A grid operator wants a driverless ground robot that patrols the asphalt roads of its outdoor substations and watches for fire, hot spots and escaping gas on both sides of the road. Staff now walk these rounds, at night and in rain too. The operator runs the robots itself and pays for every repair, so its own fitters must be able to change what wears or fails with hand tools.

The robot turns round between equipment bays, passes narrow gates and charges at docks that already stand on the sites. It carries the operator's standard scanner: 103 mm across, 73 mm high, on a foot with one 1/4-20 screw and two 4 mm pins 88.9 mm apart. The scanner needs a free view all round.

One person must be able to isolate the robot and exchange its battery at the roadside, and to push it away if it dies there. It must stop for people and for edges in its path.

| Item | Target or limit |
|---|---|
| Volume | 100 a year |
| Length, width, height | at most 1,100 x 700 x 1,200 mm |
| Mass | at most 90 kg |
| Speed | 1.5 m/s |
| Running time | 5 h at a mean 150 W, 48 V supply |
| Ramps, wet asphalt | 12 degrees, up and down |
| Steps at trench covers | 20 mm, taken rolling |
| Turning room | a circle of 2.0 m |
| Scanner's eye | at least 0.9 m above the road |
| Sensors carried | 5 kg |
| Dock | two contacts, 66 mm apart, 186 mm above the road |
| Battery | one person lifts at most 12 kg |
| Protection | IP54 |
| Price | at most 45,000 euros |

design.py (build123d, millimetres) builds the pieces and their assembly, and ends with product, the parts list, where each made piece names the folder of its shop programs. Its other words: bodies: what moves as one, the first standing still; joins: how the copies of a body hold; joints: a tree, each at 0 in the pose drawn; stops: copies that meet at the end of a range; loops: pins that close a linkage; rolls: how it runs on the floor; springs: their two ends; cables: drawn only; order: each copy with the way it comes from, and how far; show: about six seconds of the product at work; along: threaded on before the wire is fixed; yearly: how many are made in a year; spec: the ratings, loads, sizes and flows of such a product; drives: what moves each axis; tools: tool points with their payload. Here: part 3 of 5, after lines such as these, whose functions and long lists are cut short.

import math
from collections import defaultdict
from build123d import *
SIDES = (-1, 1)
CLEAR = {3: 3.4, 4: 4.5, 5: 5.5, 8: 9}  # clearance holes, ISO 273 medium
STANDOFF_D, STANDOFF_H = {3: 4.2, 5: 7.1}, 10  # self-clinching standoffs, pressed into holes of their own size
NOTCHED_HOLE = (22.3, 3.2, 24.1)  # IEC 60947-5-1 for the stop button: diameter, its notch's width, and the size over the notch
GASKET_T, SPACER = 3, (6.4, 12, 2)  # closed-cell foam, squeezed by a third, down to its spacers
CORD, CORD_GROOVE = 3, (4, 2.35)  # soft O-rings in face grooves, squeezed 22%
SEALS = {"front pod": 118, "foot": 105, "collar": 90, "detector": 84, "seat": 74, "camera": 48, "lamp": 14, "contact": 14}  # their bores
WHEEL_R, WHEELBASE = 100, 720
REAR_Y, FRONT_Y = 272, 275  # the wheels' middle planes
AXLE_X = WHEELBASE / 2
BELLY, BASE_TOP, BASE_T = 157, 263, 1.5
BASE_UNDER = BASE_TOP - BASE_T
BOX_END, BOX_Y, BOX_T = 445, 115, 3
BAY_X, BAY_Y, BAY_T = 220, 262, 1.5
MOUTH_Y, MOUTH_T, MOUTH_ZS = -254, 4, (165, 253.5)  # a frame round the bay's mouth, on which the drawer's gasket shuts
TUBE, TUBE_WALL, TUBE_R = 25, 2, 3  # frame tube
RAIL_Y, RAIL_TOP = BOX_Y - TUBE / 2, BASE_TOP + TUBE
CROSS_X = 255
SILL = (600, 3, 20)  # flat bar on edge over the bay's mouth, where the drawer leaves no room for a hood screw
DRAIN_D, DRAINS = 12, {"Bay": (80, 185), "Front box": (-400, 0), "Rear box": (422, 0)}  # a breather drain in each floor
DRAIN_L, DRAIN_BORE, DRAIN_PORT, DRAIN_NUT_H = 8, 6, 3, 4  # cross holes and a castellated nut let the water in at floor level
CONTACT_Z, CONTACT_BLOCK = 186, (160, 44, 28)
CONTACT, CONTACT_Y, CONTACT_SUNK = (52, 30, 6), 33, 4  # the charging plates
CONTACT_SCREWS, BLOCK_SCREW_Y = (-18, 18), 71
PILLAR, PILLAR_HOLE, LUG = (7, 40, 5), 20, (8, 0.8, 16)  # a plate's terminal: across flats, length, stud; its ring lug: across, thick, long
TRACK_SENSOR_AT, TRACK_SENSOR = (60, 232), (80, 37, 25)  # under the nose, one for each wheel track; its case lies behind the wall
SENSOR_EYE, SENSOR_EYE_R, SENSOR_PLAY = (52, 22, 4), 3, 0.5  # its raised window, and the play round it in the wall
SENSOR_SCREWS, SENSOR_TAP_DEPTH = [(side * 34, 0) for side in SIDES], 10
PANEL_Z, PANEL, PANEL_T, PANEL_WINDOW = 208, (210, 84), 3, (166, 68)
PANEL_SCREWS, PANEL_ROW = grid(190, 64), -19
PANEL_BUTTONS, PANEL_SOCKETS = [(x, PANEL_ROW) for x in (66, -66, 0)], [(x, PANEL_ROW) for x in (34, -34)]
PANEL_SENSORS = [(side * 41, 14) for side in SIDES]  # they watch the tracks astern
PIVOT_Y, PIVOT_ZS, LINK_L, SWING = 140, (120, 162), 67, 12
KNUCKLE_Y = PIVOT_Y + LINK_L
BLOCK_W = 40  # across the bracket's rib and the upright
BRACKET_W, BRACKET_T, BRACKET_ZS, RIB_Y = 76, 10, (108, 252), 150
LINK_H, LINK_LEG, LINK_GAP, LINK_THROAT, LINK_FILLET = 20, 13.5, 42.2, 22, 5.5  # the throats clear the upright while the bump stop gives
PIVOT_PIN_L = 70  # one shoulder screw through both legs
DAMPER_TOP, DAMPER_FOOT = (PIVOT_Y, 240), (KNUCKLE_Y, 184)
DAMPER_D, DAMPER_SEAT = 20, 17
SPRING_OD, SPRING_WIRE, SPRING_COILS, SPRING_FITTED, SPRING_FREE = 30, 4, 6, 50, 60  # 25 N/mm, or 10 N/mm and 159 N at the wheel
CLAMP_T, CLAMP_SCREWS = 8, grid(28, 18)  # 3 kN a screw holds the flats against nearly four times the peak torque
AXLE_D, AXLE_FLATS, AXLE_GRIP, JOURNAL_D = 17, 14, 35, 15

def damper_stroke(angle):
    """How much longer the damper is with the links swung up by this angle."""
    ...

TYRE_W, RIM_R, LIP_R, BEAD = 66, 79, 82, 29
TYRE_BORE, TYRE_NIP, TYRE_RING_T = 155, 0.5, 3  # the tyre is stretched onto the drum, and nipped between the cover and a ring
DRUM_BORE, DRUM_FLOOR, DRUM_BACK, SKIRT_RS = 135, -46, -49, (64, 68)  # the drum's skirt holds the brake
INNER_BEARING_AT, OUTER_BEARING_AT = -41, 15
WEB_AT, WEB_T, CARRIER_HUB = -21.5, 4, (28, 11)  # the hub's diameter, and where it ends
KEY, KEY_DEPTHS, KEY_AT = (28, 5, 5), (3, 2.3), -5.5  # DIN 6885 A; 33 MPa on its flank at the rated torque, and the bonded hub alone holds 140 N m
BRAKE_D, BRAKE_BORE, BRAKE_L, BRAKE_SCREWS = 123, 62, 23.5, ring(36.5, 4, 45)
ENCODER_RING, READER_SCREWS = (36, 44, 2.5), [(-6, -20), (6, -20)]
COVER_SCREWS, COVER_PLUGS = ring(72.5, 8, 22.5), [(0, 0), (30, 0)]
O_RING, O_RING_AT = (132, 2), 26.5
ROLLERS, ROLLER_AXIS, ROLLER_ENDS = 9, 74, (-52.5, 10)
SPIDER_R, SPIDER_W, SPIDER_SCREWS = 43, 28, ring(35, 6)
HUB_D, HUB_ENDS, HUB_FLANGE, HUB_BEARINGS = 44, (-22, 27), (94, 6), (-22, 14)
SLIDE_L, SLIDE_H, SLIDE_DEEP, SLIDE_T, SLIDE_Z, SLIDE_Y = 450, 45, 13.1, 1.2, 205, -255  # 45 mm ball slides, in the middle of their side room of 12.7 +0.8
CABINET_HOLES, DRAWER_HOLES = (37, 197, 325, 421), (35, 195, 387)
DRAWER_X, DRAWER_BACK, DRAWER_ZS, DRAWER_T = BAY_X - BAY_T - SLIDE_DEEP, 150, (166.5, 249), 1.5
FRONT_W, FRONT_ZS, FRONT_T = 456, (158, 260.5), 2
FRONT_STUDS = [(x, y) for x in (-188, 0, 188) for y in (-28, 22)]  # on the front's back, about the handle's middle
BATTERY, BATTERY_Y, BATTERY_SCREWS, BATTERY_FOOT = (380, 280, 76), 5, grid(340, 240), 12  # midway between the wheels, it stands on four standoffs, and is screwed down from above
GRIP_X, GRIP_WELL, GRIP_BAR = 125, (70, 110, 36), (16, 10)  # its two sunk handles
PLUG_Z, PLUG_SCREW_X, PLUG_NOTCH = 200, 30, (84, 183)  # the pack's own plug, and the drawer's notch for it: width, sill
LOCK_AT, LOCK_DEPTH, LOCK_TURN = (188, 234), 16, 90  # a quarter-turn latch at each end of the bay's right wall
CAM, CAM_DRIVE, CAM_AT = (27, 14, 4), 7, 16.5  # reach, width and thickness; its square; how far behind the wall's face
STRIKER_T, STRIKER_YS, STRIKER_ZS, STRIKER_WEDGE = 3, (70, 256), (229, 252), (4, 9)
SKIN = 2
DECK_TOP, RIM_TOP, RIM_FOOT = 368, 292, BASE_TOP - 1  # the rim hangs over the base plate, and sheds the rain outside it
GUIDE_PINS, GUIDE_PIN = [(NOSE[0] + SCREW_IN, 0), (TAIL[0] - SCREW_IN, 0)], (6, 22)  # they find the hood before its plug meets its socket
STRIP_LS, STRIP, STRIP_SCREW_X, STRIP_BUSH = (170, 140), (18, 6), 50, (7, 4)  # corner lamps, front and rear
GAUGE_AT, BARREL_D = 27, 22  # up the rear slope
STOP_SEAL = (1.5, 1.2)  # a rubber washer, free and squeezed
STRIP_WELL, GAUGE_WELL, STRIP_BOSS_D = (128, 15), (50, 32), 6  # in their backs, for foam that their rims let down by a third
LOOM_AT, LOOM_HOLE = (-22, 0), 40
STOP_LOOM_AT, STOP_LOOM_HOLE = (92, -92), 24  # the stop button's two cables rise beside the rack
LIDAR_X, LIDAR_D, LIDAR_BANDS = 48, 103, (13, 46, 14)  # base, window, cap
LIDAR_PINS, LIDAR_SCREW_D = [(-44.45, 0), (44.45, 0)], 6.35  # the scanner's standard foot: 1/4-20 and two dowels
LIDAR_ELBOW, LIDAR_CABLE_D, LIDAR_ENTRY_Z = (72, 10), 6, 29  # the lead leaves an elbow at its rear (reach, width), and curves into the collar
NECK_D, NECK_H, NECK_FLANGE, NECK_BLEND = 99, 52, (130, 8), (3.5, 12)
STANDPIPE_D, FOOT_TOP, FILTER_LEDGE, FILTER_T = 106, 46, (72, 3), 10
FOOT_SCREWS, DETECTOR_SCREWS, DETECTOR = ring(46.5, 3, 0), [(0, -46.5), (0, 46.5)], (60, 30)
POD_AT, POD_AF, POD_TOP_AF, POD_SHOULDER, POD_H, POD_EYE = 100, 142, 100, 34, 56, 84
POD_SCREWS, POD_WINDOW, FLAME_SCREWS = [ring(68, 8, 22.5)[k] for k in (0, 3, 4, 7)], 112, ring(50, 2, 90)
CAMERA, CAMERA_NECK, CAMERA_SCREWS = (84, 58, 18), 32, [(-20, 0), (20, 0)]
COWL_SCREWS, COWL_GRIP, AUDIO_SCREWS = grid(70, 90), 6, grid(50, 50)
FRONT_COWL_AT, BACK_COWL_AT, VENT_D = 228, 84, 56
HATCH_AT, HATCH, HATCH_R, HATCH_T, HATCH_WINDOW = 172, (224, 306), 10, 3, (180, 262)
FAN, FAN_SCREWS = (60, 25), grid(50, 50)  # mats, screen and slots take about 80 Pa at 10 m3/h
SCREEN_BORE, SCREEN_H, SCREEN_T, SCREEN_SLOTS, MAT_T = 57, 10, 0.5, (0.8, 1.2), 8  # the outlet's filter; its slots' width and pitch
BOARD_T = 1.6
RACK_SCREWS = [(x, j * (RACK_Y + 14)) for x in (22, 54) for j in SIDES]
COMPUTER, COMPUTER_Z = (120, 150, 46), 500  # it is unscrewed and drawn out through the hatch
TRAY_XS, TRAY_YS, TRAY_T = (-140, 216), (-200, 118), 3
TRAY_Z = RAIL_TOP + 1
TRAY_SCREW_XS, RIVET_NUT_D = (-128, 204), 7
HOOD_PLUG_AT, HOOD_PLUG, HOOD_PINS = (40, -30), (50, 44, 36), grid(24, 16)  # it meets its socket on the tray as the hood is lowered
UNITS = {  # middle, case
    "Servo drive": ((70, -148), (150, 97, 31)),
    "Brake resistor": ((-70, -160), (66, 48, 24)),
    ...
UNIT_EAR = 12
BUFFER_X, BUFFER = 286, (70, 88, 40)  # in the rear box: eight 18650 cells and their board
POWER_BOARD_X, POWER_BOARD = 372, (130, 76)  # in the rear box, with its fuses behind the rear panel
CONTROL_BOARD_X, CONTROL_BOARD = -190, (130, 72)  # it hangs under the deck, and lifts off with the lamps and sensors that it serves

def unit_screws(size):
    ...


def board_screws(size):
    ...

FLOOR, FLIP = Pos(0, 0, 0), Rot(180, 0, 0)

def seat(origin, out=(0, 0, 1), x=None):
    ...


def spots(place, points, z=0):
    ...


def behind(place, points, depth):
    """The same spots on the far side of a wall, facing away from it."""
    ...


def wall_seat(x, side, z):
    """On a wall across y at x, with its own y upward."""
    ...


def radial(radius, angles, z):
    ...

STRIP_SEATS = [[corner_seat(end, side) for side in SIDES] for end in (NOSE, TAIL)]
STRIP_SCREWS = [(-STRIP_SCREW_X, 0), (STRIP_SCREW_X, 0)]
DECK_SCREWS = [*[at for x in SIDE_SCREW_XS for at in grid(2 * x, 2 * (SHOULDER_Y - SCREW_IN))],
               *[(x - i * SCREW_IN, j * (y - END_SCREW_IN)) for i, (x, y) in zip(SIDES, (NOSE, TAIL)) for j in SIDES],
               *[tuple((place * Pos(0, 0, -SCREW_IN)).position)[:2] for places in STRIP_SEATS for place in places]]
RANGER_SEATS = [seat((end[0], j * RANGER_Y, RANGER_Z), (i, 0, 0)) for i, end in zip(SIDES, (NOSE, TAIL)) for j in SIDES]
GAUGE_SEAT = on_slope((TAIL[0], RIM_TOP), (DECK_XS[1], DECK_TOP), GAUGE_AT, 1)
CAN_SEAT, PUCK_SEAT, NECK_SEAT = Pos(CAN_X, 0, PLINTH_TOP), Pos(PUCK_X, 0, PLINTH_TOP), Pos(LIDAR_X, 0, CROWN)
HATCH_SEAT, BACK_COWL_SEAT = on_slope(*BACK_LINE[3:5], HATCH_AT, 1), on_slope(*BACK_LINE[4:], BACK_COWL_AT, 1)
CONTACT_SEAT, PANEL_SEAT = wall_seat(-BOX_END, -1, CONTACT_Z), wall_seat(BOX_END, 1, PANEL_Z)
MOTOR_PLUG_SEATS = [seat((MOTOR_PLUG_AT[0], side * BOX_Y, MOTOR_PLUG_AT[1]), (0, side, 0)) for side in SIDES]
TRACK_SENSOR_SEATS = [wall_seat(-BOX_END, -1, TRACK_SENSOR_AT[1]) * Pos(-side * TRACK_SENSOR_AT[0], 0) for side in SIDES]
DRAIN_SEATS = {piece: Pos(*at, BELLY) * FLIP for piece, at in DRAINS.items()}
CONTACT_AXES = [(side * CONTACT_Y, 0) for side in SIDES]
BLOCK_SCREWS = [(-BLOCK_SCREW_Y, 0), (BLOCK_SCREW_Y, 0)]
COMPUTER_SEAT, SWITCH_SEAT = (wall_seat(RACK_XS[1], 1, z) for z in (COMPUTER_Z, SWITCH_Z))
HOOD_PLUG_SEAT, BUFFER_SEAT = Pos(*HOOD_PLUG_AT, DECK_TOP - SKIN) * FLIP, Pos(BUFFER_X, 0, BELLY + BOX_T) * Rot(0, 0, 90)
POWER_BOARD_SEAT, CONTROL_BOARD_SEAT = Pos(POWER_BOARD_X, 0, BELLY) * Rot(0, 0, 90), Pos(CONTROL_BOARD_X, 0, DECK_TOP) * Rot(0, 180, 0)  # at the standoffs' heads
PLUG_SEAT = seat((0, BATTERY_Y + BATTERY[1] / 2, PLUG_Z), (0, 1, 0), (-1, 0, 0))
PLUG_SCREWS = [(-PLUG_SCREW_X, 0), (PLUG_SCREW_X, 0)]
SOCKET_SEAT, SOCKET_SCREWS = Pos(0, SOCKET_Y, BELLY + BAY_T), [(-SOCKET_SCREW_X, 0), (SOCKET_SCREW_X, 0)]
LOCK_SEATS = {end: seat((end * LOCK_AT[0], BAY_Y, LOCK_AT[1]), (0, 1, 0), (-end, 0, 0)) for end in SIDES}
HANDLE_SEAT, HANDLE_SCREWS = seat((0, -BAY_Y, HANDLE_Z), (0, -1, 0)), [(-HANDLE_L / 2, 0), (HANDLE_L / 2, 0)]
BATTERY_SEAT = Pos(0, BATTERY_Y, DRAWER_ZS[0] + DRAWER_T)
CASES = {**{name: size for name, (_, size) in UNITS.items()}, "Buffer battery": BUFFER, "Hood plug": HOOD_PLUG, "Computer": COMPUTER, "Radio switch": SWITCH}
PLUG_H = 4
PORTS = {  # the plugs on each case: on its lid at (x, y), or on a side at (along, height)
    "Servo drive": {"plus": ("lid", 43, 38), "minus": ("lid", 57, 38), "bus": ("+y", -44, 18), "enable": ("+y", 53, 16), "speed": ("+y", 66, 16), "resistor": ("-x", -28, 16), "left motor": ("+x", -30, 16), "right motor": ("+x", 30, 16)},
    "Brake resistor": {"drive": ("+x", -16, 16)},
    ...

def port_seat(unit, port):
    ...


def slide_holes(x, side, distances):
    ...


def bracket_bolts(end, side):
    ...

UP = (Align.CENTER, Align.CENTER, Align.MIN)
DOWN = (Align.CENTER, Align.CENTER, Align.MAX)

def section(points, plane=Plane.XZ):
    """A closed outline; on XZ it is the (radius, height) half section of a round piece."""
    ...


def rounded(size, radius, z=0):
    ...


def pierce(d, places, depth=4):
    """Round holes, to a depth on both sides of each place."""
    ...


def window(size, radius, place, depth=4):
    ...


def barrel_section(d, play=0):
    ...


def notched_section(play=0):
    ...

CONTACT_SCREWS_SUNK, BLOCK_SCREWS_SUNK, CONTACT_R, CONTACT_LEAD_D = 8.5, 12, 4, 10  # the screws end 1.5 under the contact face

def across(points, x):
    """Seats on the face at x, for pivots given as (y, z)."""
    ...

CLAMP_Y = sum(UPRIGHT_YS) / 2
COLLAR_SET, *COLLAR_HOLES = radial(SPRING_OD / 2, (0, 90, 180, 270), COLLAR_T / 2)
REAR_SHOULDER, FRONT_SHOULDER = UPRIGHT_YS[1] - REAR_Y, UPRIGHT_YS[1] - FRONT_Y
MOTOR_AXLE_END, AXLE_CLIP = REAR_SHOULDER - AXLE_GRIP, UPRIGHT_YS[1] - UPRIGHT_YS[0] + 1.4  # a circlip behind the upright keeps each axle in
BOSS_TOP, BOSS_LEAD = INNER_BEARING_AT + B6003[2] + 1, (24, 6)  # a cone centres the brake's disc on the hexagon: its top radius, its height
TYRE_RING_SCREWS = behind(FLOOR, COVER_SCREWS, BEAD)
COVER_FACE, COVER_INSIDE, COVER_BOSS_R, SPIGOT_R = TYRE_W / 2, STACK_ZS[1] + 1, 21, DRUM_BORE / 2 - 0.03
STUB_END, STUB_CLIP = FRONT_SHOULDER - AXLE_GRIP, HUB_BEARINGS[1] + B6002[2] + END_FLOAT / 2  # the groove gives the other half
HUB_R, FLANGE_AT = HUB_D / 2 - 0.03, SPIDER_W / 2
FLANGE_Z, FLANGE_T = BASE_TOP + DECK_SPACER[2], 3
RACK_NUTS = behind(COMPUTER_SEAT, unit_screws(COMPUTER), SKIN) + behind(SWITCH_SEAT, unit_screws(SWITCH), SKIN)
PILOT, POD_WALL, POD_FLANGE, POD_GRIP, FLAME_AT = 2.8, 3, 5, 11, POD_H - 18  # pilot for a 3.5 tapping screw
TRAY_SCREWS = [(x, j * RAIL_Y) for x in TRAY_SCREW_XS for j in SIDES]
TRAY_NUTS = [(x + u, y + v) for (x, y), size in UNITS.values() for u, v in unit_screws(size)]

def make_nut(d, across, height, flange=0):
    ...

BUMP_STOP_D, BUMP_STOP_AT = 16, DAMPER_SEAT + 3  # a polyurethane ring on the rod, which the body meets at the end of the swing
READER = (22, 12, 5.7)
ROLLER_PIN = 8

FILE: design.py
def roller_radius(u):
    return math.sqrt(WHEEL_R**2 - u**2) - ROLLER_AXIS


def make_omni_roller():
    """A ribbed cone along x whose flank follows the wheel's circle; its hollow end takes the tip of the next."""
    tip, mouth = ROLLER_ENDS
    with BuildPart() as roller:
        with BuildSketch():
            with BuildLine():
                Polyline((mouth, roller_radius(mouth)), (mouth, 23.5), (-3, 8.5), (-3, ROLLER_PIN / 2 + 0.05), (tip + 6, ROLLER_PIN / 2 + 0.05), (tip + 6, 6), (tip, 6), (tip, roller_radius(tip)))
                ThreePointArc((tip, roller_radius(tip)), (0, roller_radius(0)), (mouth, roller_radius(mouth)))
            make_face()
            with Locations(*[(u, roller_radius(u)) for u in (-35, -24.5, -14, -3.5)]):
                Rectangle(1.8, 3, mode=Mode.SUBTRACT)
        revolve(axis=Axis.X)
    return roller.part


def make_omni_spider():
    """The wheel's core, with a cranked arm and a pin for each roller."""
    tip, v = ROLLER_ENDS[0], ROLLER_AXIS
    with BuildPart() as arm:
        extrude(section([(-2.9, v + 4), (-2.9, v - 6), (4, v - 15), (11.2, v - 23.3), (12, 38), (20, 36), (19.5, 45), (14.6, v - 22.7), (8.2, v - 13.6), (3.2, v - 4.5), (0.2, v + 4)], Plane.XY), 4, both=True)
        revolve(section([(-2, v), (-2, v + ROLLER_PIN / 2), (tip + 5.9, v + ROLLER_PIN / 2), (tip + 5.9, v + 5.5), (tip + 3, v + 5.5), (tip + 3, v)], Plane.XY), Axis((0, v, 0), (1, 0, 0)))
    with BuildPart() as spider:
        Cylinder(SPIDER_R, SPIDER_W)
        with PolarLocations(0, ROLLERS):
            add(arm.part)
        Hole(HUB_D / 2)
        pierce(5, spots(FLOOR, SPIDER_SCREWS, SPIDER_W / 2), 16)
    return spider.part


# ---- Bought units of the drawer; the slides run along -x from their front end, and stand up z from the bay's wall

SLIDE_HS, SLIDE_BALL, SLIDE_TRACK, SLIDE_COLLAR = (SLIDE_H, 37.4, 29.8), 3.5, 8.2, 3.6


def slide_section(height, web, lip, turned, x):
    low, t = min(web, lip), SLIDE_T
    with BuildSketch(Plane.YZ.offset(x)) as channel:
        with Locations((0, low)):
            Rectangle(height, abs(lip - web), align=(Align.CENTER, Align.MIN))
        with Locations((0, low + math.copysign(t, lip - web))):
            Rectangle(height - 2 * t - 2 * turned, abs(lip - web), align=(Align.CENTER, Align.MIN), mode=Mode.SUBTRACT)
        with Locations((0, (web + lip) / 2)):
            Rectangle(height - 2 * t, abs(lip - web) - 2 * t, mode=Mode.SUBTRACT)
    return channel.sketch


def ball_rows(outer, inner, x):
    return [Location((x, j * (outer + inner - 2 * SLIDE_T) / 4, SLIDE_TRACK), (0, 90, 0)) for j in SIDES]


def stop_tab(x, low, high):
    with Locations((x, 8, low)):
        Box(SLIDE_T, 5, high - low, align=UP)


def make_cabinet_rail():
    with BuildPart() as rail:
        extrude(slide_section(SLIDE_HS[0], 0, SLIDE_DEEP - 1.2, 1.5, -SLIDE_L), SLIDE_L)
        pierce(SLIDE_BALL + 0.1, ball_rows(*SLIDE_HS[:2], 0), SLIDE_L)
        with Locations((SLIDE_T / 2 - SLIDE_L, 0, 0)):
            Box(SLIDE_T, SLIDE_H / 3, SLIDE_DEEP - 3, align=UP)
        stop_tab(-4, 0, 4.4)
        with Locations(*[(-x, 0) for x in CABINET_HOLES]):
            Cylinder(3.5, SLIDE_COLLAR, align=UP)
            Hole(2)
    return rail.part


def make_middle_rail():
    with BuildPart() as rail:
        extrude(slide_section(SLIDE_HS[1], 4.8, SLIDE_DEEP - 0.8, 1.5, 3 - SLIDE_L), SLIDE_L - 4)
        with Locations(*ball_rows(*SLIDE_HS[:2], -0.74 * SLIDE_L), *ball_rows(*SLIDE_HS[1:], -0.26 * SLIDE_L)):
            Cylinder(SLIDE_BALL / 2, 0.44 * SLIDE_L)  # the rows of balls
        stop_tab(-4 - SLIDE_T - SLIDE_L / 2, 1.6, 5)
        stop_tab(-4, 5, 10)
    return rail.part


def make_drawer_rail():
    with BuildPart() as rail:
        extrude(slide_section(SLIDE_HS[2], SLIDE_DEEP, 6.3, 0, 3 - SLIDE_L), SLIDE_L - 3)
        pierce(SLIDE_BALL + 0.1, ball_rows(*SLIDE_HS[1:], 0), SLIDE_L)
        stop_tab(-4 - SLIDE_T - SLIDE_L / 2, 6.5, SLIDE_DEEP)
        with Locations(*[(-x, 0, SLIDE_DEEP) for x in DRAWER_HOLES]):
            Cylinder(3.5, SLIDE_COLLAR, align=DOWN)
            Hole(2)
    return rail.part


def add_plugs(unit):
    """A keyed plug in each of a unit's sockets."""
    with Locations(*[port_seat(unit, port) for port in PORTS[unit]]):
        Box(10, 8, PLUG_H, align=UP)
        with Locations((2, 4.5)):
            Box(2, 1, PLUG_H, align=UP)


def make_cased_unit(size):
    with BuildPart() as unit:
        extrude(rounded(size, 5), size[2])
        chamfer(unit.edges().group_by(Axis.Z)[-1], 1.5)
    return unit.part


def make_computer():
    with BuildPart() as computer:
        add(make_eared_unit(COMPUTER, name="Computer"))
        with Locations((0, 0, COMPUTER[2])):
            with GridLocations(9, 0, 12, 1):
                Box(5, COMPUTER[1], 16, mode=Mode.SUBTRACT)
    return computer.part


def make_eared_unit(size, ear=UNIT_EAR, name=None):
    """A case on a foot with a screw hole at each end."""
    with BuildPart() as unit:
        extrude(rounded(size, 3), size[2])
        chamfer(unit.edges().group_by(Axis.Z)[-1], 1)
        extrude(rounded((size[0] + 2 * ear, min(size[1], 40)), 3), 3)
        pierce(CLEAR[4], [Pos(i * (size[0] + ear) / 2, 0) for i in SIDES])
        if name:
            add_plugs(name)
    return unit.part


def make_hood_plug():
    with BuildPart() as plug:
        add(make_eared_unit(HOOD_PLUG, name="Hood plug"))
        with Locations(*HOOD_PINS):
            Cylinder(2.5, HOOD_PLUG[2] + 14, align=UP)
    return plug.part


def make_hood_socket():
    size = CASES["Hood socket"]
    with BuildPart() as socket:
        add(make_eared_unit(size, name="Hood socket"))
        pierce(5.1, spots(FLOOR, HOOD_PINS, size[2]), 14)
    return socket.part


PLUG_BODY, PLUG_PINS, PLUG_WELL, PIN_L = (44, 26, 12), [(-12, 0), (0, 0), (12, 0)], (34, 16, 20), 10
PLUG_ON_PACK = BATTERY_SEAT.inverse() * PLUG_SEAT

def make_battery():
    top = Pos(0, 0, BATTERY[2])
    with BuildPart() as pack:
        add(make_cased_unit(BATTERY))
        for place in spots(top, [(i * GRIP_X, 0) for i in SIDES]):
            window(GRIP_WELL, 8, place, GRIP_WELL[2])
            with Locations(place):
                Box(GRIP_BAR[0], GRIP_WELL[1], GRIP_BAR[1], align=DOWN)
        pierce(STANDOFF_D[5] + 0.9, spots(FLOOR, BATTERY_SCREWS), STANDOFF_H - 1)
        pierce(CLEAR[5], spots(FLOOR, BATTERY_SCREWS), BATTERY_FOOT)
        pierce(14, spots(top, BATTERY_SCREWS), BATTERY[2] - BATTERY_FOOT)
        window(PLUG_WELL, 3, PLUG_ON_PACK, PLUG_WELL[2])
        pierce(4, spots(PLUG_ON_PACK, PLUG_SCREWS), 8)
    return pack.part


def make_battery_plug():
    """The live half: its contacts lie out of a finger's reach."""
    with BuildPart() as plug:
        add(make_eared_unit(PLUG_BODY, 2 * PLUG_SCREW_X - PLUG_BODY[0]))
        pierce(5.1, spots(FLOOR, PLUG_PINS, PLUG_BODY[2]), PIN_L)
    return plug.part


SOCKET_BODY = (64, 30, 58)


def socket_face(side):
    """Level with the pins, toward the pack (-1) or toward the leads (1)."""
    return seat((0, side * SOCKET_BODY[1] / 2, PLUG_Z - BELLY - BAY_T), (0, side, 0))


def make_battery_socket():
    with BuildPart() as socket:
        add(make_cased_unit(SOCKET_BODY))
        pierce(4, spots(FLOOR, SOCKET_SCREWS), 12)
        with Locations(*spots(socket_face(-1), PLUG_PINS)):
            Cylinder(2.5, PIN_L, align=UP)
    return socket.part


LOCK_HEAD, BOLT_D, BOLT_HEAD, BOLT_END = (28, 5), 14, 17, CAM_AT + CAM[2] - 0.2


def make_lock_body():
    with BuildPart() as lock:
        add(make_panel_unit(*LOCK_HEAD, BARREL_D, LOCK_DEPTH, (BOLT_HEAD + 0.1, LOCK_HEAD[1] - 0.9)))
        Hole(BOLT_D / 2 + 0.05)
    return lock.part


def make_lock_bolt():
    """A square key turns it, whether the robot has power or not."""
    with BuildPart() as bolt:
        revolve(section([(0, -CAM_AT), (BOLT_D / 2, -CAM_AT), (BOLT_D / 2, 1), (BOLT_HEAD / 2, 1), (BOLT_HEAD / 2, LOCK_HEAD[1]), (0, LOCK_HEAD[1])]), Axis.Z)
        Box(CAM_DRIVE, CAM_DRIVE, BOLT_END, align=DOWN)
        window((8, 8), 0.5, Pos(0, 0, LOCK_HEAD[1]), 8)
        pierce(5, [Pos(0, 0, -BOLT_END)], 13)
    return bolt.part


def make_lock_cam():
    reach, width, t = CAM
    with BuildPart() as cam:
        with BuildSketch(Plane.XY.offset(-CAM_AT)):
            SlotCenterPoint((width / 4 - reach / 2, 0), (0, 0), width)
            Rectangle(CAM_DRIVE + 0.1, CAM_DRIVE + 0.1, mode=Mode.SUBTRACT)
        extrude(amount=-t)
    return cam.part


# ---- Bought sensors, lamps and controls; z = 0 is the face that they are fixed to


def make_panel_unit(head, height, barrel, depth, recess=(0, 0)):
    """A round head before the panel, on a threaded barrel."""
    with BuildPart() as unit:
        Cylinder(head / 2, height, align=UP)
        fillet(unit.edges().group_by(Axis.Z)[-1], min(0.4 * height, 6))
        extrude(barrel_section(barrel), -depth)
        if recess[0]:
            pierce(recess[0], [Pos(0, 0, height)], recess[1])
    return unit.part


def make_breather_drain():
    """The bore ends on the sintered disc in its head."""
    with BuildPart() as drain:
        add(make_panel_unit(17, 8, DRAIN_D, DRAIN_L, (8, 2)))
        pierce(DRAIN_BORE, [Pos(0, 0, -DRAIN_L / 2)], DRAIN_L)
        pierce(DRAIN_PORT, radial(0, (0, 90), -BAY_T - DRAIN_PORT / 2), DRAIN_D)
    return drain.part


def make_drain_nut():
    """Its slots face the floor."""
    with BuildPart() as nut:
        add(make_nut(DRAIN_D, 15, DRAIN_NUT_H))
        with PolarLocations(DRAIN_D / 2, 6, 30):
            Box(DRAIN_D / 2, DRAIN_PORT, DRAIN_PORT, mode=Mode.SUBTRACT)
    return nut.part


def make_track_sensor():
    with BuildPart() as sensor:
        extrude(rounded(TRACK_SENSOR, 4), -TRACK_SENSOR[2])
        extrude(rounded(SENSOR_EYE, SENSOR_EYE_R), SENSOR_EYE[2])
        pierce(4, spots(FLOOR, SENSOR_SCREWS), SENSOR_TAP_DEPTH)
    return sensor.part


STOP_RISE, STOP_TRAVEL, STOP_DEPTH = 36, 5, 47
STOP_COLLAR, STOP_BARREL, STOP_PLAY = 30, 13, NOTCHED_HOLE[0] - BARREL_D


def make_stop_body():
    with BuildPart() as body:
        add(make_panel_unit(STOP_COLLAR, 11, BARREL_D, STOP_BARREL, (18.3, 6)))
        Cylinder(BARREL_D / 2, STOP_BARREL, align=DOWN)
        extrude(notched_section(STOP_PLAY), 0.2 - STOP_SEAL[1] - SKIN)  # its lug ends short of the nut
    return body.part


def make_stop_seal():
    with BuildPart() as seal:
        Cylinder(STOP_COLLAR / 2, STOP_SEAL[0], align=UP)
        extrude(notched_section(STOP_PLAY), STOP_SEAL[0], mode=Mode.SUBTRACT)
    return seal.part


def make_stop_head():
    with BuildPart() as head:
        with Locations((0, 0, STOP_RISE)):
            Cylinder(18, 16, align=DOWN)
        fillet(head.edges().group_by(Axis.Z)[-1], 8)
        with Locations((0, 0, 10)):
            Cylinder(9, 12, align=UP)
    return head.part


def make_stop_contacts():
    with BuildPart() as contacts:
        extrude(rounded((29.5, 29.5), 2, -STOP_BARREL), -6)
        with Locations(*[(x, 0, -19) for x in (-10, 0, 10)]):  # the brake release's block, and the two safety channels
            Box(9.7, 30, STOP_DEPTH - 19, align=DOWN)
    return contacts.part


GAUGE, GAUGE_GLASS = (54, 36, 5), (42, 24)


def make_gauge():
    with BuildPart() as gauge:
        extrude(rounded(GAUGE, 5), GAUGE[2])
        window(GAUGE_GLASS, 2, Pos(0, 0, GAUGE[2]), 1)
        window(GAUGE_WELL, 3, FLOOR, SPACER[2])
        extrude(Pos(0, 0, SPACER[2]) * barrel_section(BARREL_D), -12 - SPACER[2])
    return gauge.part


def make_pane(size, radius, t):
    with BuildPart() as pane:
        extrude(rounded(size, radius), t)
    return pane.part


def make_strip_lamp(length):
    with BuildPart() as lamp:
        extrude(rounded((length, STRIP[0]), 5), STRIP[1])
        fillet(lamp.edges().group_by(Axis.Z)[-1], 2)
        window(STRIP_WELL, 3, FLOOR, SPACER[2])
        with Locations(*STRIP_SCREWS):
            Cylinder(STRIP_BOSS_D / 2, SPACER[2], align=UP)
        Cylinder(STRIP_BUSH[0] / 2, 2 * STRIP_BUSH[1])  # its lead's moulded bush
        pierce(3, spots(FLOOR, STRIP_SCREWS), 5)
    return lamp.part


def make_lidar_base():
    reach, width = LIDAR_ELBOW
    with BuildPart() as base:
        Cylinder(LIDAR_D / 2, LIDAR_BANDS[0], align=UP)
        chamfer(base.edges().group_by(Axis.Z)[0], 1)
        Cylinder(6, LIDAR_BANDS[0] + 30, align=UP)  # the head's spindle
        with Locations(wall_seat(reach, 1, LIDAR_BANDS[0] / 2)):
            Cylinder(width / 2 - 0.5, reach, align=DOWN)
        with Locations((reach, 0)):
            Cylinder(width / 2, LIDAR_BANDS[0] - 1, align=UP)
        pierce(LIDAR_SCREW_D, [FLOOR], 10)
        pierce(4.05, spots(FLOOR, LIDAR_PINS), 6)
    return base.part


def make_lidar_cap():
    with BuildPart() as cap:
        Cylinder(LIDAR_D / 2, LIDAR_BANDS[2], align=UP)
        fillet(cap.edges().group_by(Axis.Z)[-1], 3)
    return cap.part


def make_lidar_head():
    with BuildPart() as head:
        Cylinder(44, LIDAR_BANDS[1] - 3, align=UP)
        with Locations((-44, 0, 6)):
            Box(20, 70, LIDAR_BANDS[1], align=UP, mode=Mode.SUBTRACT)
        pierce(28, spots(wall_seat(-34, -1, 24), [(-15, 0), (15, 0)]), 3)  # sending and receiving lens
        pierce(12.1, [FLOOR], 30)
    return head.part


def obround(size, z=0):
    with BuildSketch(Plane.XY.offset(z)) as sketch:
        SlotOverall(size[0], size[1])
    return sketch.sketch


CAMERA_GLASS, CAMERA_DEPTH = (60, 34), 34


def make_camera():
    with BuildPart() as camera:
        extrude(obround(CAMERA), CAMERA[2])
        fillet(camera.edges().group_by(Axis.Z)[-1], 3)
        extrude(obround(CAMERA_GLASS, CAMERA[2]), -3, mode=Mode.SUBTRACT)
        Cylinder(CAMERA_NECK / 2, CAMERA_DEPTH, align=DOWN)
        pierce(3, spots(FLOOR, CAMERA_SCREWS), 8)
    return camera.part


def make_camera_glass():
    with BuildPart() as glass:
        extrude(obround(CAMERA_GLASS), 1.5)
        with Locations((-13, 0), (13, 0)):
            Cylinder(9, 2.5, align=UP)  # visible and thermal lens
    return glass.part


FLAME_DEPTH = 50


def make_flame_detector():
    face = POD_H - FLAME_AT - 3
    with BuildPart() as detector:
        revolve(section([(0, face - 2), (POD_EYE / 2 - 6, face - 2), (POD_EYE / 2 - 4, face), (POD_EYE / 2, face), (POD_EYE / 2, 0), (POD_WINDOW / 2 - 2, 0), (POD_WINDOW / 2 - 2, -3),
                         (36, -3), (36, -FLAME_DEPTH), (0, -FLAME_DEPTH)]), Axis.Z)
        pierce(CLEAR[4], spots(FLOOR, FLAME_SCREWS), 3)
    return detector.part


def make_gas_detector():
    """It hangs from its strap in the standpipe, and all the tower's air passes down its sides."""
    with BuildPart() as detector:
        Cylinder(DETECTOR[0] / 2, DETECTOR[1], align=DOWN)
        fillet(detector.edges().group_by(Axis.Z)[0], 8)
        extrude(rounded((20, STANDPIPE_D - 2), 8), 3)
        pierce(CLEAR[4], spots(FLOOR, DETECTOR_SCREWS))
    return detector.part


MICROPHONE, LOUDSPEAKER, AUDIO_T = (40, 20), (54, 28), 2


def make_audio_unit(d, depth):
    """A loudspeaker or microphone; it goes into the wall from outside, and its flange lies under the cowl."""
    with BuildPart() as unit:
        extrude(rounded((62, 62), 5), AUDIO_T)
        Cylinder(d / 2, depth, align=DOWN)
        pierce(d - 8, [FLOOR], 5)
        pierce(CLEAR[4], spots(FLOOR, AUDIO_SCREWS))
    return unit.part


def make_fan():
    side, depth = FAN
    with BuildPart() as fan:
        extrude(rounded((side, side), 4), depth)
        pierce(side - 3, [FLOOR], depth)
        pierce(4.3, spots(FLOOR, FAN_SCREWS), depth)
        Cylinder(14, depth - 1, align=UP)
        with PolarLocations(side / 4, 3, 90):
            Box(side / 2 - 1, 3, 2, align=UP)
        with Locations((0, 0, depth / 2 + 1)):
            with PolarLocations(20, 7):
                Box(14, 13, 1, rotation=(35, 0, 0))
    return fan.part


def make_outlet_screen():
    """A cup for the outlet's mat, with a floor that no 1 mm wire or insect passes."""
    width, pitch = SCREEN_SLOTS
    with BuildPart() as screen:
        extrude(rounded((FAN[0], FAN[0]), 4), SCREEN_H)
        pierce(SCREEN_BORE, [Pos(0, 0, SCREEN_H)], SCREEN_H - SCREEN_T)
        pierce(CLEAR[4], spots(FLOOR, FAN_SCREWS), SCREEN_H)
        with BuildSketch():
            with GridLocations(pitch, 0, int(VENT_D / pitch) - 2, 1):
                Rectangle(width, VENT_D)
            Circle(VENT_D / 2 - 0.5, mode=Mode.INTERSECT)
            Rectangle(VENT_D, 2, mode=Mode.SUBTRACT)
        extrude(amount=SCREEN_T, mode=Mode.SUBTRACT)
    return screen.part


def make_outlet_mat():
    with BuildPart() as mat:
        Cylinder((SCREEN_BORE + 1) / 2, MAT_T, align=UP)
    return mat.part


GUARD_T = 4


def make_fan_guard():
    with BuildPart() as guard:
        with BuildSketch():
            RectangleRounded(FAN[0], FAN[0], 4)
            for radius in range(28, 6, -6):
                Circle(radius, mode=Mode.SUBTRACT)
                Circle(radius - 4.5)
            Rectangle(FAN[0], 2)
            Rectangle(2, FAN[0])
        extrude(amount=GUARD_T)
        pierce(CLEAR[4], spots(FLOOR, FAN_SCREWS))
    return guard.part


# ---- Where each copy sits, what it moves with, and when it is fitted

PLACES, BODIES = defaultdict(list), defaultdict(list, frame=[])
JOINS, JOINTS, LOOPS, STOPS, SPRINGS, DRIVES, WHEELS, ORDER = [], [], [], [], [], [], [], []
ENDS, HANDS = dict(zip(SIDES, ("front", "rear"))), dict(zip(SIDES, ("left", "right")))


def point(place, *p):
    return [round(v, 4) for v in (place * Pos(*p)).position]


def toward(place, *way):
    return [round(v, 6) for v in (place * Pos(*way)).position - place.position]


def copy(piece, place, body="frame"):
    PLACES[piece].append(place)
    name = f"{piece}-{len(PLACES[piece])}"
    BODIES[body].append(name)
    return name


def step(steps, names, way, travel, then=()):
    """A straight way in; `then` are the further moves that lead from there to the outside."""
    steps.append({"put": names, "path": [[v * travel for v in way], *map(list, then)]} if then else {"put": names, "from": way, "travel": travel})


def put(steps, piece, place, body="frame", way=(0, 0, 1), travel=60, join=None, then=()):
    """Fits one copy, which comes from `way` in its own coordinates; join is (how, to which copies)."""
    name = copy(piece, place, body)
    step(steps, [name], toward(place, *way), travel, then)
    JOINS.extend([name, other, join[0]] for other in (join[1:] if join else ()))
    return name


def put_all(steps, piece, places, body="frame", way=(0, 0, 1), travel=40, join=None, then=()):
    """Fits several copies; those that come the same way share a step."""
    own = []
    names = [put(own, piece, place, body, way, travel, join, then) for place in places]
    for one in own:
        same = [s for s in steps[-len(own):] if s.get("put", [""])[0] in names and {**s, "put": 0} == {**one, "put": 0}]
        if same:
            same[0]["put"] += one["put"]
        else:
            steps.append(one)
    return names


def put_unit(steps, parts, way, travel=60):
    """The parts of a bought unit, as (piece, place, body), go in together."""
    names = [copy(*part) for part in parts]
    step(steps, names, list(way), travel)
    return names


def mount(steps, name, own, way, travel=100, then=()):
    """Builds a group aside, and fits it."""
    steps.append({"group": name, "steps": own})
    step(steps, ["@" + name], list(way), travel, then)


def joint(name, kind, on, moves, at, axis, limits=None, **more):
    JOINTS.append({"name": name, "type": kind, "on": on, "moves": moves, "at": list(at), "axis": list(axis), **({"range": limits} if limits else {}), **more})


def with_nuts(piece, place, nuts, body="frame"):
    """A sheet with its self-clinching nuts pressed in; nuts: {thread: places}."""
    steps = []
    name = put(steps, piece, place, body)
    for d, places in nuts.items():
        put_all(steps, f"Clinch nut M{d}", places, body, travel=8, join=("press", name))
    return name, steps


def panel_unit(steps, piece, place, nut, wall, travel=35, then=()):
    put(steps, piece, place)
    put(steps, nut, place * Pos(0, 0, -wall) * FLIP, travel=travel, then=then)


def fit_track_sensor(steps, place, wall, then=()):
    """From behind the wall, and screwed from outside."""
    put(steps, "Track sensor", place * Pos(0, 0, -wall), way=(0, 0, -1), travel=40, then=then)
    put_all(steps, "Button screw M4x10", spots(place, SENSOR_SCREWS))


def o_ring(steps, seal, place):
    put(steps, f"O-ring {SEALS[seal]}x{CORD}", place * Pos(0, 0, CORD / 2 - CORD_GROOVE[1]))


def screw_down(steps, piece, place, **way_in):
    """A cased unit, by its two ears."""
    put(steps, piece, place, **way_in)
    put_all(steps, "Cap screw M4x8", spots(place, unit_screws(CASES[piece]), 3))


def fit_board(steps, piece, place, size):
    put(steps, piece, place * Pos(0, 0, STANDOFF_H))
    put_all(steps, "Cap screw M3x10", spots(place, board_screws(size), STANDOFF_H + BOARD_T))


def stick_gasket(steps, piece, face, cover, screws):
    """Self-adhesive foam on the underside of a cover, with a spacer held in each of its holes; `face` is what it will press on."""
    put(steps, piece, face * Pos(0, 0, SPACER[2] - GASKET_T), way=(0, 0, -1), join=("glue", cover))
    put_all(steps, "Gasket spacer", spots(face, screws), way=(0, 0, -1), travel=15)


def lay_gasket(piece, face, sheet, screws, spacer="Gasket spacer"):
    """The same, stuck to the chassis."""
    put(ORDER, piece, face, join=("glue", sheet))
    put_all(ORDER, spacer, spots(face, screws), travel=15)


def mount_on_foam(steps, own, unit, foam, place):
    """Sticks the foam into the well in a unit's back, and fits both."""
    put(own, foam, place * Pos(0, 0, SPACER[2] - GASKET_T), way=(0, 0, -1), join=("glue", unit))
    mount(steps, unit.lower(), own, toward(place, 0, 0, 1))


def bearing(steps, size, place, shaft, housing, seat_name, way):
    """The outer ring turns and is pressed in; the inner ring stands, and slides on its journal."""
    _, outer = put_unit(steps, [(f"Bearing {size} inner", place, shaft), (f"Bearing {size} outer", place, housing)], toward(place, 0, 0, way), 80)
    JOINS.append([outer, seat_name, "press"])


def build_chassis():
    plate = put(ORDER, "Base plate", FLOOR)
    put_all(ORDER, "Guide pin", spots(FLOOR, GUIDE_PINS, BASE_UNDER), way=(0, 0, -1), join=("weld", plate))
    bay = put(ORDER, "Bay", FLOOR, way=(0, 0, -1), travel=120, join=("weld", plate))  # MAG: the corner seams right through, the rest stitched and sealed before coating
    put(ORDER, "Mouth frame", FLOOR, way=(0, -1, 0), join=("weld", bay, plate))
    for piece, nuts, standoffs in (("Front box", {5: behind(CONTACT_SEAT, BLOCK_SCREWS, BOX_T)}, []),
                                   ("Rear box", {4: behind(PANEL_SEAT, PANEL_SCREWS, BOX_T) + behind(BUFFER_SEAT, unit_screws(BUFFER), BOX_T)}, board_screws(POWER_BOARD))):
        box, steps = with_nuts(piece, FLOOR, nuts)
        put_all(steps, "Standoff M3x10", spots(POWER_BOARD_SEAT, standoffs), way=(0, 0, -1), join=("press", box))
        mount(ORDER, piece.lower(), steps, (0, 0, -1), 120)
        JOINS.extend([[box, plate, "weld"], [box, bay, "weld"]])
    rails = put_all(ORDER, "Rail", [Pos(0, side * RAIL_Y, BASE_TOP + TUBE / 2) for side in SIDES], join=("weld", plate))
    put_all(ORDER, "Cross tube", [Pos(end * CROSS_X, 0, BASE_TOP + TUBE / 2) for end in SIDES], join=("weld", *rails))
    put(ORDER, "Sill", Pos(0, MOUTH_Y - MOUTH_T / 2, BASE_TOP + SILL[2] / 2), join=("weld", plate))
    for side, rail in zip(SIDES, rails):
        put_all(ORDER, "Rivet nut M5", [Pos(x, side * RAIL_Y, RAIL_TOP) for x in TRAY_SCREW_XS], join=("crimp", rail))
    for piece, place in DRAIN_SEATS.items():
        panel_unit(ORDER, "Breather drain", place, "Drain nut", BAY_T if piece == "Bay" else BOX_T, 160)
    for place in MOTOR_PLUG_SEATS:
        panel_unit(ORDER, "Motor connector", place, "Panel nut M20", BOX_T, 70, [(20, 0, 0), (0, 0, 140)])


def build_hub_motor(name, at, fixed, wheel):
    """A direct-drive outrunner: the stator stands on the axle, and the drum turns round it."""
    out = toward(at, 0, 0, 1)
    carrier_steps = []
    carrier = put(carrier_steps, "Stator carrier", at, fixed)
    put(carrier_steps, "Encoder reader", at, fixed, (0, 0, -1))
    put_all(carrier_steps, "Cap screw M3x6", behind(at, READER_SCREWS, READER[2] - 3.3 - WEB_AT), fixed)
    put_unit(carrier_steps, [("Brake body", at, fixed), ("Brake discs", at, wheel)], toward(at, 0, 0, -1))
    put_all(carrier_steps, "Button screw M4x10", spots(at, BRAKE_SCREWS, WEB_AT + WEB_T), fixed, travel=60)
    stack, _ = put_unit(carrier_steps, [("Stator stack", at, fixed), ("Stator windings", at, fixed)], out)
    JOINS.append([stack, carrier, "glue"])

    stator = []
    axle = put(stator, "Motor axle", at, fixed)
    put(stator, "Key", at * seat((0, AXLE_D / 2 - KEY_DEPTHS[0], KEY_AT), (0, 1, 0), (0, 0, 1)), fixed)
    mount(stator, name + " carrier", carrier_steps, out)
    JOINS.append([carrier, axle, "glue"])  # retaining compound, so the hub has no play to knock in
    put(stator, "Circlip 17", at * Pos(0, 0, CARRIER_HUB[1]), fixed, join=("snap", axle))
    resin = copy("Potting", at, fixed)
    stator.append({"put": [resin], "in_place": "poured"})
    JOINS.append([resin, axle, "glue"])

    lid = []
    cover = put(lid, "Motor cover", at, wheel)
    bearing(lid, 6002, at * Pos(0, 0, OUTER_BEARING_AT), fixed, wheel, cover, -1)
    put(lid, "O-ring 132x2", at * Pos(0, 0, O_RING_AT), wheel, (0, 0, -1))
    put_all(lid, "Button screw M8x8", spots(at, COVER_PLUGS, COVER_FACE), wheel)

    steps = []
    drum = put(steps, "Motor drum", at, wheel)
    bearing(steps, 6003, at * Pos(0, 0, INNER_BEARING_AT), fixed, wheel, drum, 1)
    put(steps, "Encoder ring", at * Pos(0, 0, BOSS_TOP - 0.5), wheel, travel=80, join=("glue", drum))
    magnets = put(steps, "Magnet ring", at, wheel, join=("glue", drum))
    mount(steps, name + " stator", stator, out, 130)  # with the brake's coil powered, so that its disc finds the hexagon
    put(steps, "Shaft seal", at * Pos(0, 0, DRUM_BACK), wheel, (0, 0, -1), join=("press", drum))
    mount(steps, name + " cover", lid, out)
    put_all(steps, "Button screw M4x12", spots(at, COVER_SCREWS, COVER_FACE), wheel)
    tyre = put(steps, "Tyre", at, wheel, (0, 0, -1), 130, ("press", drum))
    put(steps, "Tyre ring", at * Pos(0, 0, -BEAD) * FLIP, wheel, travel=80)
    put_all(steps, "Button screw M4x12", [at * place * Pos(0, 0, TYRE_RING_T) for place in TYRE_RING_SCREWS], wheel)
    DRIVES.append({"joint": wheel, "by": [stack, magnets], "rated": 13, "peak": 26, "speed": 860, "brake": True})
    WHEELS.append([wheel, tyre])
    return axle, steps


def build_omni_wheel(name, at, fixed, wheel):
    steps = []
    hub = put(steps, "Front hub", at, wheel)
    for z, way in zip(HUB_BEARINGS, SIDES):
        bearing(steps, 6002, at * Pos(0, 0, z), fixed, wheel, hub, way)
    axle = put(steps, "Stub axle", at, fixed, (0, 0, -1), 80)
    put(steps, "Circlip 15", at * Pos(0, 0, STUB_CLIP), fixed, join=("snap", axle))
    put(steps, "Hub cap", at * Pos(0, 0, HUB_ENDS[1]), wheel, join=("press", hub))
    seats = [at * Rot(0, 0, 360 * k / ROLLERS) * Pos(0, ROLLER_AXIS) for k in range(ROLLERS)]
    rollers = [("Omni roller", place, f"{name} roller {k + 1}") for k, place in enumerate(seats)]
    _, *names = put_unit(steps, [("Omni spider", at, wheel), *rollers], toward(at, 0, 0, -1), 130)
    put_all(steps, "Button screw M5x16", spots(at, SPIDER_SCREWS, FLANGE_AT + HUB_FLANGE[1]), wheel)
    for _, place, body in rollers:
        joint(body, "hinge", wheel, body, point(place, 0, 0, 0), toward(place, 1, 0, 0))
    WHEELS.append([wheel, *names])
    return axle, steps


def corner_name(end, side):
    return f"{ENDS[end]} {HANDS[side]}"


def corner_place(end, side):
    return Pos(end * AXLE_X, 0) * Rot(0, 0, 90 - 90 * side)


def wheel_place(end, side):
    return corner_place(end, side) * seat((0, FRONT_Y if end < 0 else REAR_Y, WHEEL_R), (0, 1, 0), (-1, 0, 0))


def build_corner(end, side):
    name, at = corner_name(end, side), corner_place(end, side)
    lower, upper, upright, tube, rod, wheel = (f"{name} {part}" for part in ("lower link", "upper link", "upright", "damper", "damper rod", "wheel"))
    out, along = (0, side, 0), toward(at, 1, 0, 0)

    def pin(piece, length, nut, pivot, body):
        """It goes in from the robot's nearer end, and its nut is drawn up to the shoulder."""
        shoulder = at * across([pivot], -end * side * length / 2)[0]
        put(ORDER, piece, shoulder * FLIP, body, travel=length + 20)
        put(ORDER, nut, shoulder, body, travel=20)

    put(ORDER, "Bracket", at, way=(0, 1, 0), travel=200)
    put_all(ORDER, "Cap screw M8x25", [p * Pos(0, 0, BRACKET_T) for p in bracket_bolts(end, side)])
    put_all(ORDER, "Flange nut M8", [p * Pos(0, 0, -BOX_T) * FLIP for p in bracket_bolts(end, side)], travel=60, then=[(0, 0, 140)])
    for body, z in zip((lower, upper), PIVOT_ZS):
        steps, place = [], at * Pos(0, PIVOT_Y, z)
        link = put(steps, "Link", place, body)
        put_all(steps, "Bush", [place * seat((x * LINK_GAP / 2, y, 0), (-x, 0, 0)) for x in SIDES for y in (0, LINK_L)], body, travel=16, join=("press", link))
        mount(ORDER, body, steps, out, 200)
        pin("Shoulder screw 10x70", PIVOT_PIN_L, "Lock nut M8", (PIVOT_Y, z), "frame")

    foot, top = (Vector(0, *p) for p in (DAMPER_FOOT, DAMPER_TOP))
    strut, steps = at * seat(foot, (top - foot).normalized()), []
    barrel, *ends = put_unit(steps, [("Damper body", strut, tube), ("Damper rod", strut, rod), ("Damper bump stop", strut * Pos(0, 0, BUMP_STOP_AT), rod)], out)
    spring = put(steps, "Spring", strut * Pos(0, 0, DAMPER_SEAT), travel=90)
    collar = strut * Pos(0, 0, DAMPER_SEAT + SPRING_FITTED)
    put(steps, "Spring collar", collar, tube)
    put(steps, "Set screw M3x5", collar * COLLAR_SET, tube)
    mount(ORDER, tube, steps, out, 200)
    put(ORDER, "Upright", at, upright, (0, 1, 0), 150)
    for z in PIVOT_ZS:
        pin("Shoulder screw 10x70", PIVOT_PIN_L, "Lock nut M8", (KNUCKLE_Y, z), upright)
    for eye, body in ((DAMPER_TOP, "frame"), (DAMPER_FOOT, upright)):
        pin("Shoulder screw 8x40", BLOCK_W, "Lock nut M6", eye, body)

    hub = wheel_place(end, side)
    joint(f"{name} suspension", "hinge", "frame", lower, point(at, 0, PIVOT_Y, PIVOT_ZS[0]), along, [-SWING, SWING])
    joint(f"{name} knuckle", "hinge", lower, upright, point(at, 0, KNUCKLE_Y, PIVOT_ZS[0]), along)
    joint(f"{name} upper pivot", "hinge", "frame", upper, point(at, 0, PIVOT_Y, PIVOT_ZS[1]), along)
    joint(f"{name} damper eye", "hinge", "frame", tube, point(at, *top), along)
    joint(f"{name} damper stroke", "slide", tube, rod, point(at, *foot), toward(strut, 0, 0, -1), [damper_stroke(SWING), damper_stroke(-SWING)])
    joint(wheel, "hinge", upright, wheel, point(hub, 0, 0, 0), (0, -1, 0))
    LOOPS.extend([{"between": [upper, upright], "at": point(at, 0, KNUCKLE_Y, PIVOT_ZS[1]), "axis": along}, {"between": [rod, upright], "at": point(at, *foot), "axis": along}])
    STOPS.extend({"joint": f"{name} suspension", "at": way * SWING, "between": [barrel, stop]} for way, stop in zip(SIDES, ends))
    SPRINGS.append({"copy": spring, "from": [rod, point(strut, 0, 0, DAMPER_SEAT)], "to": [tube, point(strut, 0, 0, DAMPER_SEAT + SPRING_FITTED)]})


def fit_wheel(end, side):
    name, at, hub = corner_name(end, side), corner_place(end, side), wheel_place(end, side)
    upright, wheel = name + " upright", name + " wheel"
    axle, steps = (build_omni_wheel if end < 0 else build_hub_motor)(name, hub, upright, wheel)
    put(steps, "Circlip 17", hub * Pos(0, 0, (FRONT_SHOULDER if end < 0 else REAR_SHOULDER) - AXLE_CLIP + 0.1), upright, (0, 0, -1), join=("snap", axle))
    mount(ORDER, wheel, steps, (0, 0, -1), 220)
    clamp = at * Pos(0, CLAMP_Y, WHEEL_R - AXLE_FLATS / 2) * FLIP
    put(ORDER, "Axle clamp", clamp, upright)
    put_all(ORDER, "Cap screw M5x20", spots(clamp, CLAMP_SCREWS, CLAMP_T), upright)


BOLTS = {end: name + " drawer bolt" for end, name in ENDS.items()}
UNLOCKED = dict.fromkeys(BOLTS.values(), LOCK_TURN)

def build_drawer():
    """Drawing it out parts the pack from the robot: that is the isolator, and it needs no power."""
    put(ORDER, "Battery socket", SOCKET_SEAT, travel=150)
    put_all(ORDER, "Button screw M4x10", behind(SOCKET_SEAT, SOCKET_SCREWS, BAY_T))
    for end, place in LOCK_SEATS.items():
        lock = put_unit(ORDER, [("Lock body", place, "frame"), ("Lock bolt", place, BOLTS[end])], (0, 1, 0))
        put(ORDER, "Panel nut M22", place * Pos(0, 0, -BAY_T) * FLIP, travel=2 * BAY_Y + 40)
        joint(BOLTS[end], "hinge", "frame", BOLTS[end], point(place, 0, 0, 0), (0, end, 0), [0, LOCK_TURN], holds_by=lock[::-1])

    steps, rails = [], {}
    drawer = put(steps, "Drawer", FLOOR, "drawer")
    put_all(steps, "Standoff M5x10", spots(BATTERY_SEAT, BATTERY_SCREWS, -DRAWER_T), "drawer", (0, 0, -1), join=("press", drawer))
    for end, x in zip(SIDES, (0, 2 * DRAWER_X + STRIKER_T)):
        put(steps, "Striker", Pos(x, 0), "drawer", (end, 0, 0), join=("weld", drawer))
    for side in SIDES:
        place, middle = seat((side * (BAY_X - BAY_T), SLIDE_Y, SLIDE_Z), (-side, 0, 0), (0, -1, 0)), f"{ENDS[side]} slide"
        rails[middle] = put_unit(steps, [("Cabinet rail", place, "frame"), ("Middle rail", place, middle), ("Drawer rail", place, "drawer")], (side, 0, 0))
        put_all(steps, "Button screw M4x6", [p * FLIP for p in slide_holes(DRAWER_X - DRAWER_T, side, DRAWER_HOLES)], "drawer")
    own = []
    front = put(own, "Drawer front", HANDLE_SEAT, "drawer")
    put_all(own, "Weld stud M5x10", behind(HANDLE_SEAT, FRONT_STUDS, 0), "drawer", join=("weld", front))  # by capacitor discharge, which leaves the face unmarked
    put(own, "Drawer gasket", FLOOR, "drawer", (0, 1, 0), join=("glue", front))
    mount(steps, "drawer front", own, (0, -1, 0))
    put_all(steps, "Flange nut M5", behind(HANDLE_SEAT, FRONT_STUDS, DRAWER_T), "drawer")
    put(steps, "Handle", HANDLE_SEAT * Pos(0, 0, FRONT_T), "drawer")
    put_all(steps, "Button screw M5x12", behind(HANDLE_SEAT, HANDLE_SCREWS, DRAWER_T), "drawer")
    own = []
    put(own, "Battery", BATTERY_SEAT, "drawer")
    put(own, "Battery plug", PLUG_SEAT, "drawer")
    put_all(own, "Cap screw M4x8", spots(PLUG_SEAT, PLUG_SCREWS, 3), "drawer")
    mount(steps, "pack", own, (0, 0, 1))
    put_all(steps, "Button screw M5x12", spots(BATTERY_SEAT, BATTERY_SCREWS, BATTERY_FOOT), "drawer", travel=100)
    mount(ORDER, "drawer", steps, (0, -1, 0), 560)
    for side in SIDES:
        left, *boxed, right = slide_holes(BAY_X, side, CABINET_HOLES)
        for way, place in zip(SIDES, (left, right)):
            put(ORDER, "Button screw M4x6", place, travel=20, then=[(0, way * 130, 0)])
        put_all(ORDER, "Button screw M4x6", boxed, travel=110, then=[(0, 0, 110)])
    for end, place in LOCK_SEATS.items():
        by_the_window = [(-end * 120, 0, 0), (0, 0, 120)]
        put(ORDER, "Lock cam", place, BOLTS[end], (0, 0, -1), CAM[2], then=[(0, 0, -20), (0, -20, 0), *by_the_window])
        put(ORDER, "Flanged screw M5x10", place * Pos(0, 0, -CAM_AT - CAM[2]) * FLIP, BOLTS[end], travel=70, then=by_the_window)

    half, at = [0, SLIDE_L / 2], (0, SLIDE_Y, SLIDE_Z)
    joint("drawer", "slide", "front slide", "drawer", at, (0, -1, 0), half, after=UNLOCKED, holds_by=rails["front slide"][:0:-1])  # it runs on both middle rails
    for body, (cabinet, middle, _) in rails.items():  # the middle rails take it the other half of its travel
        joint(body, "slide", "frame", body, at, (0, -1, 0), half, after={**UNLOCKED, "drawer": half[1]}, holds_by=[middle, cabinet])


def build_nose():
    """The charging contacts, and the sensors that watch the wheels' tracks."""
    steps, block = [], CONTACT_SEAT * Pos(0, 0, SPACER[2])
    put(steps, "Contact block", block)
    plates = spots(block, CONTACT_AXES, CONTACT_BLOCK[2] - CONTACT_SUNK)
    for plate, place in zip(plates, spots(block, CONTACT_AXES)):
        o_ring(steps, "contact", plate)
        put(steps, "Contact plate", plate)
        put_all(steps, "Cap screw M4x20", behind(place, [(x, 0) for x in CONTACT_SCREWS], -CONTACT_SCREWS_SUNK))
        put(steps, "Terminal pillar", plate * FLIP, travel=60)
    lay_gasket("Contact gasket", CONTACT_SEAT, "Front box-1", BLOCK_SCREWS)
    mount(ORDER, "contacts", steps, (-1, 0, 0))
    put_all(ORDER, "Cap screw M5x25", spots(block, BLOCK_SCREWS, CONTACT_BLOCK[2] - BLOCK_SCREWS_SUNK))
    for side, plate in zip(SIDES, plates):
        end = plate * Pos(0, 0, -PILLAR[1]) * Rot(0, 180, 90 * side)  # the lugs point outward, under the sensors
        put(ORDER, "Ring lug", end, travel=30, then=[(0, 0, 140)])
        put(ORDER, "Button screw M4x6", end * Pos(0, 0, LUG[1]), travel=30, then=[(0, 0, 140)])
    for place in TRACK_SENSOR_SEATS:
        fit_track_sensor(ORDER, place, BOX_T, [(0, -place.position.Y, 0), (0, 0, 100)])


def build_tail():
    """The service panel; its four screws lay the fuses bare."""
    screw_down(ORDER, "Buffer battery", BUFFER_SEAT, travel=20, then=[(50, 0, 0), (0, 0, 140)])
    fit_board(ORDER, "Power board", POWER_BOARD_SEAT, POWER_BOARD)
    steps = []
    face = PANEL_SEAT * Pos(0, 0, SPACER[2] + PANEL_T)
    panel = put(steps, "Rear panel", PANEL_SEAT * Pos(0, 0, SPACER[2]))
    for piece, place in zip(("Power button", "Reset button", "Brake release switch"), spots(face, PANEL_BUTTONS)):
        panel_unit(steps, piece, place, "Panel nut M19", PANEL_T)
    for piece, place in zip(("Charge socket", "Service socket"), spots(face, PANEL_SOCKETS)):
        panel_unit(steps, piece, place, "Panel nut M20", PANEL_T)
    for place in spots(face, PANEL_SENSORS):
        fit_track_sensor(steps, place, PANEL_T)
    stick_gasket(steps, "Panel gasket", PANEL_SEAT, panel, PANEL_SCREWS)
    mount(ORDER, "rear panel", steps, (1, 0, 0))
    put_all(ORDER, "Button screw M4x12", spots(face, PANEL_SCREWS))


TRAY_TOP = TRAY_Z + TRAY_T


def build_tray():
    _, steps = with_nuts("Tray", Pos(0, 0, TRAY_Z), {4: behind(FLOOR, TRAY_NUTS, -TRAY_Z)})
    for piece, (at, _) in UNITS.items():
        screw_down(steps, piece, Pos(*at, TRAY_TOP))
    mount(ORDER, "tray", steps, (0, 0, 1))
    put_all(ORDER, "Flanged screw M5x16", spots(FLOOR, TRAY_SCREWS, TRAY_TOP))


def build_deck():
    level = Pos(0, 0, DECK_TOP)
    deck, steps = with_nuts("Deck", FLOOR, {5: behind(level, RACK_SCREWS, SKIN), 4: behind(HOOD_PLUG_SEAT, unit_screws(HOOD_PLUG), SKIN)})
    put_all(steps, "Standoff M3x10", spots(CONTROL_BOARD_SEAT, board_screws(CONTROL_BOARD)), way=(0, 0, -1), join=("press", deck))
    sides = [put(steps, "Deck " + hand, FLOOR, way=(0, side, 0), travel=100, join=("weld", deck)) for side, hand in HANDS.items()]  # TIG, dressed flush before painting
    flange, own = with_nuts("Deck flange", FLOOR, {5: spots(FLOOR, DECK_SCREWS, FLANGE_Z + FLANGE_T)})
    mount(steps, "deck flange", own, (0, 0, -1), 40)
    JOINS.extend([flange, sheet, "weld"] for sheet in (deck, *sides))
    for piece, places in zip(("Front lamp", "Rear lamp"), STRIP_SEATS):
        for place in places:
            own = []
            mount_on_foam(steps, own, put(own, piece, place), "Lamp gasket", place)
            put_all(steps, "Cap screw M3x6", behind(place, STRIP_SCREWS, SKIN), then=[(0, 0, -60)])
    for place in RANGER_SEATS:
        panel_unit(steps, "Ranger", place, "Panel nut M12", SKIN)
    own = []
    gauge = put_unit(own, [("Gauge", GAUGE_SEAT, "frame"), ("Gauge glass", GAUGE_SEAT * Pos(0, 0, GAUGE[2] - 1), "frame")], toward(GAUGE_SEAT, 0, 0, 1))
    JOINS.append([*gauge, "glue"])  # as bought
    mount_on_foam(steps, own, gauge[0], "Gauge gasket", GAUGE_SEAT)
    put(steps, "Panel nut M22", GAUGE_SEAT * Pos(0, 0, -SKIN) * FLIP, travel=15)
    put(steps, "Loom seal", level * Pos(*LOOM_AT), join=("snap", deck))
    put(steps, "Stop cable seal", level * Pos(*STOP_LOOM_AT), join=("snap", deck))
    screw_down(steps, "Hood plug", HOOD_PLUG_SEAT)
    fit_board(steps, "Control board", CONTROL_BOARD_SEAT, CONTROL_BOARD)

    _, own = with_nuts("Rack", FLOOR, {4: RACK_NUTS})
    screw_down(own, "Computer", COMPUTER_SEAT)
    screw_down(own, "Radio switch", SWITCH_SEAT)
    mount(steps, "rack", own, (0, 0, 1))
    put_all(steps, "Flanged screw M5x8", spots(level, RACK_SCREWS, SKIN))
    return steps


LIDAR_SEAT = NECK_SEAT * Pos(0, 0, NECK_H)
HATCH_FACE = HATCH_SEAT * Pos(0, 0, SPACER[2] + HATCH_T)
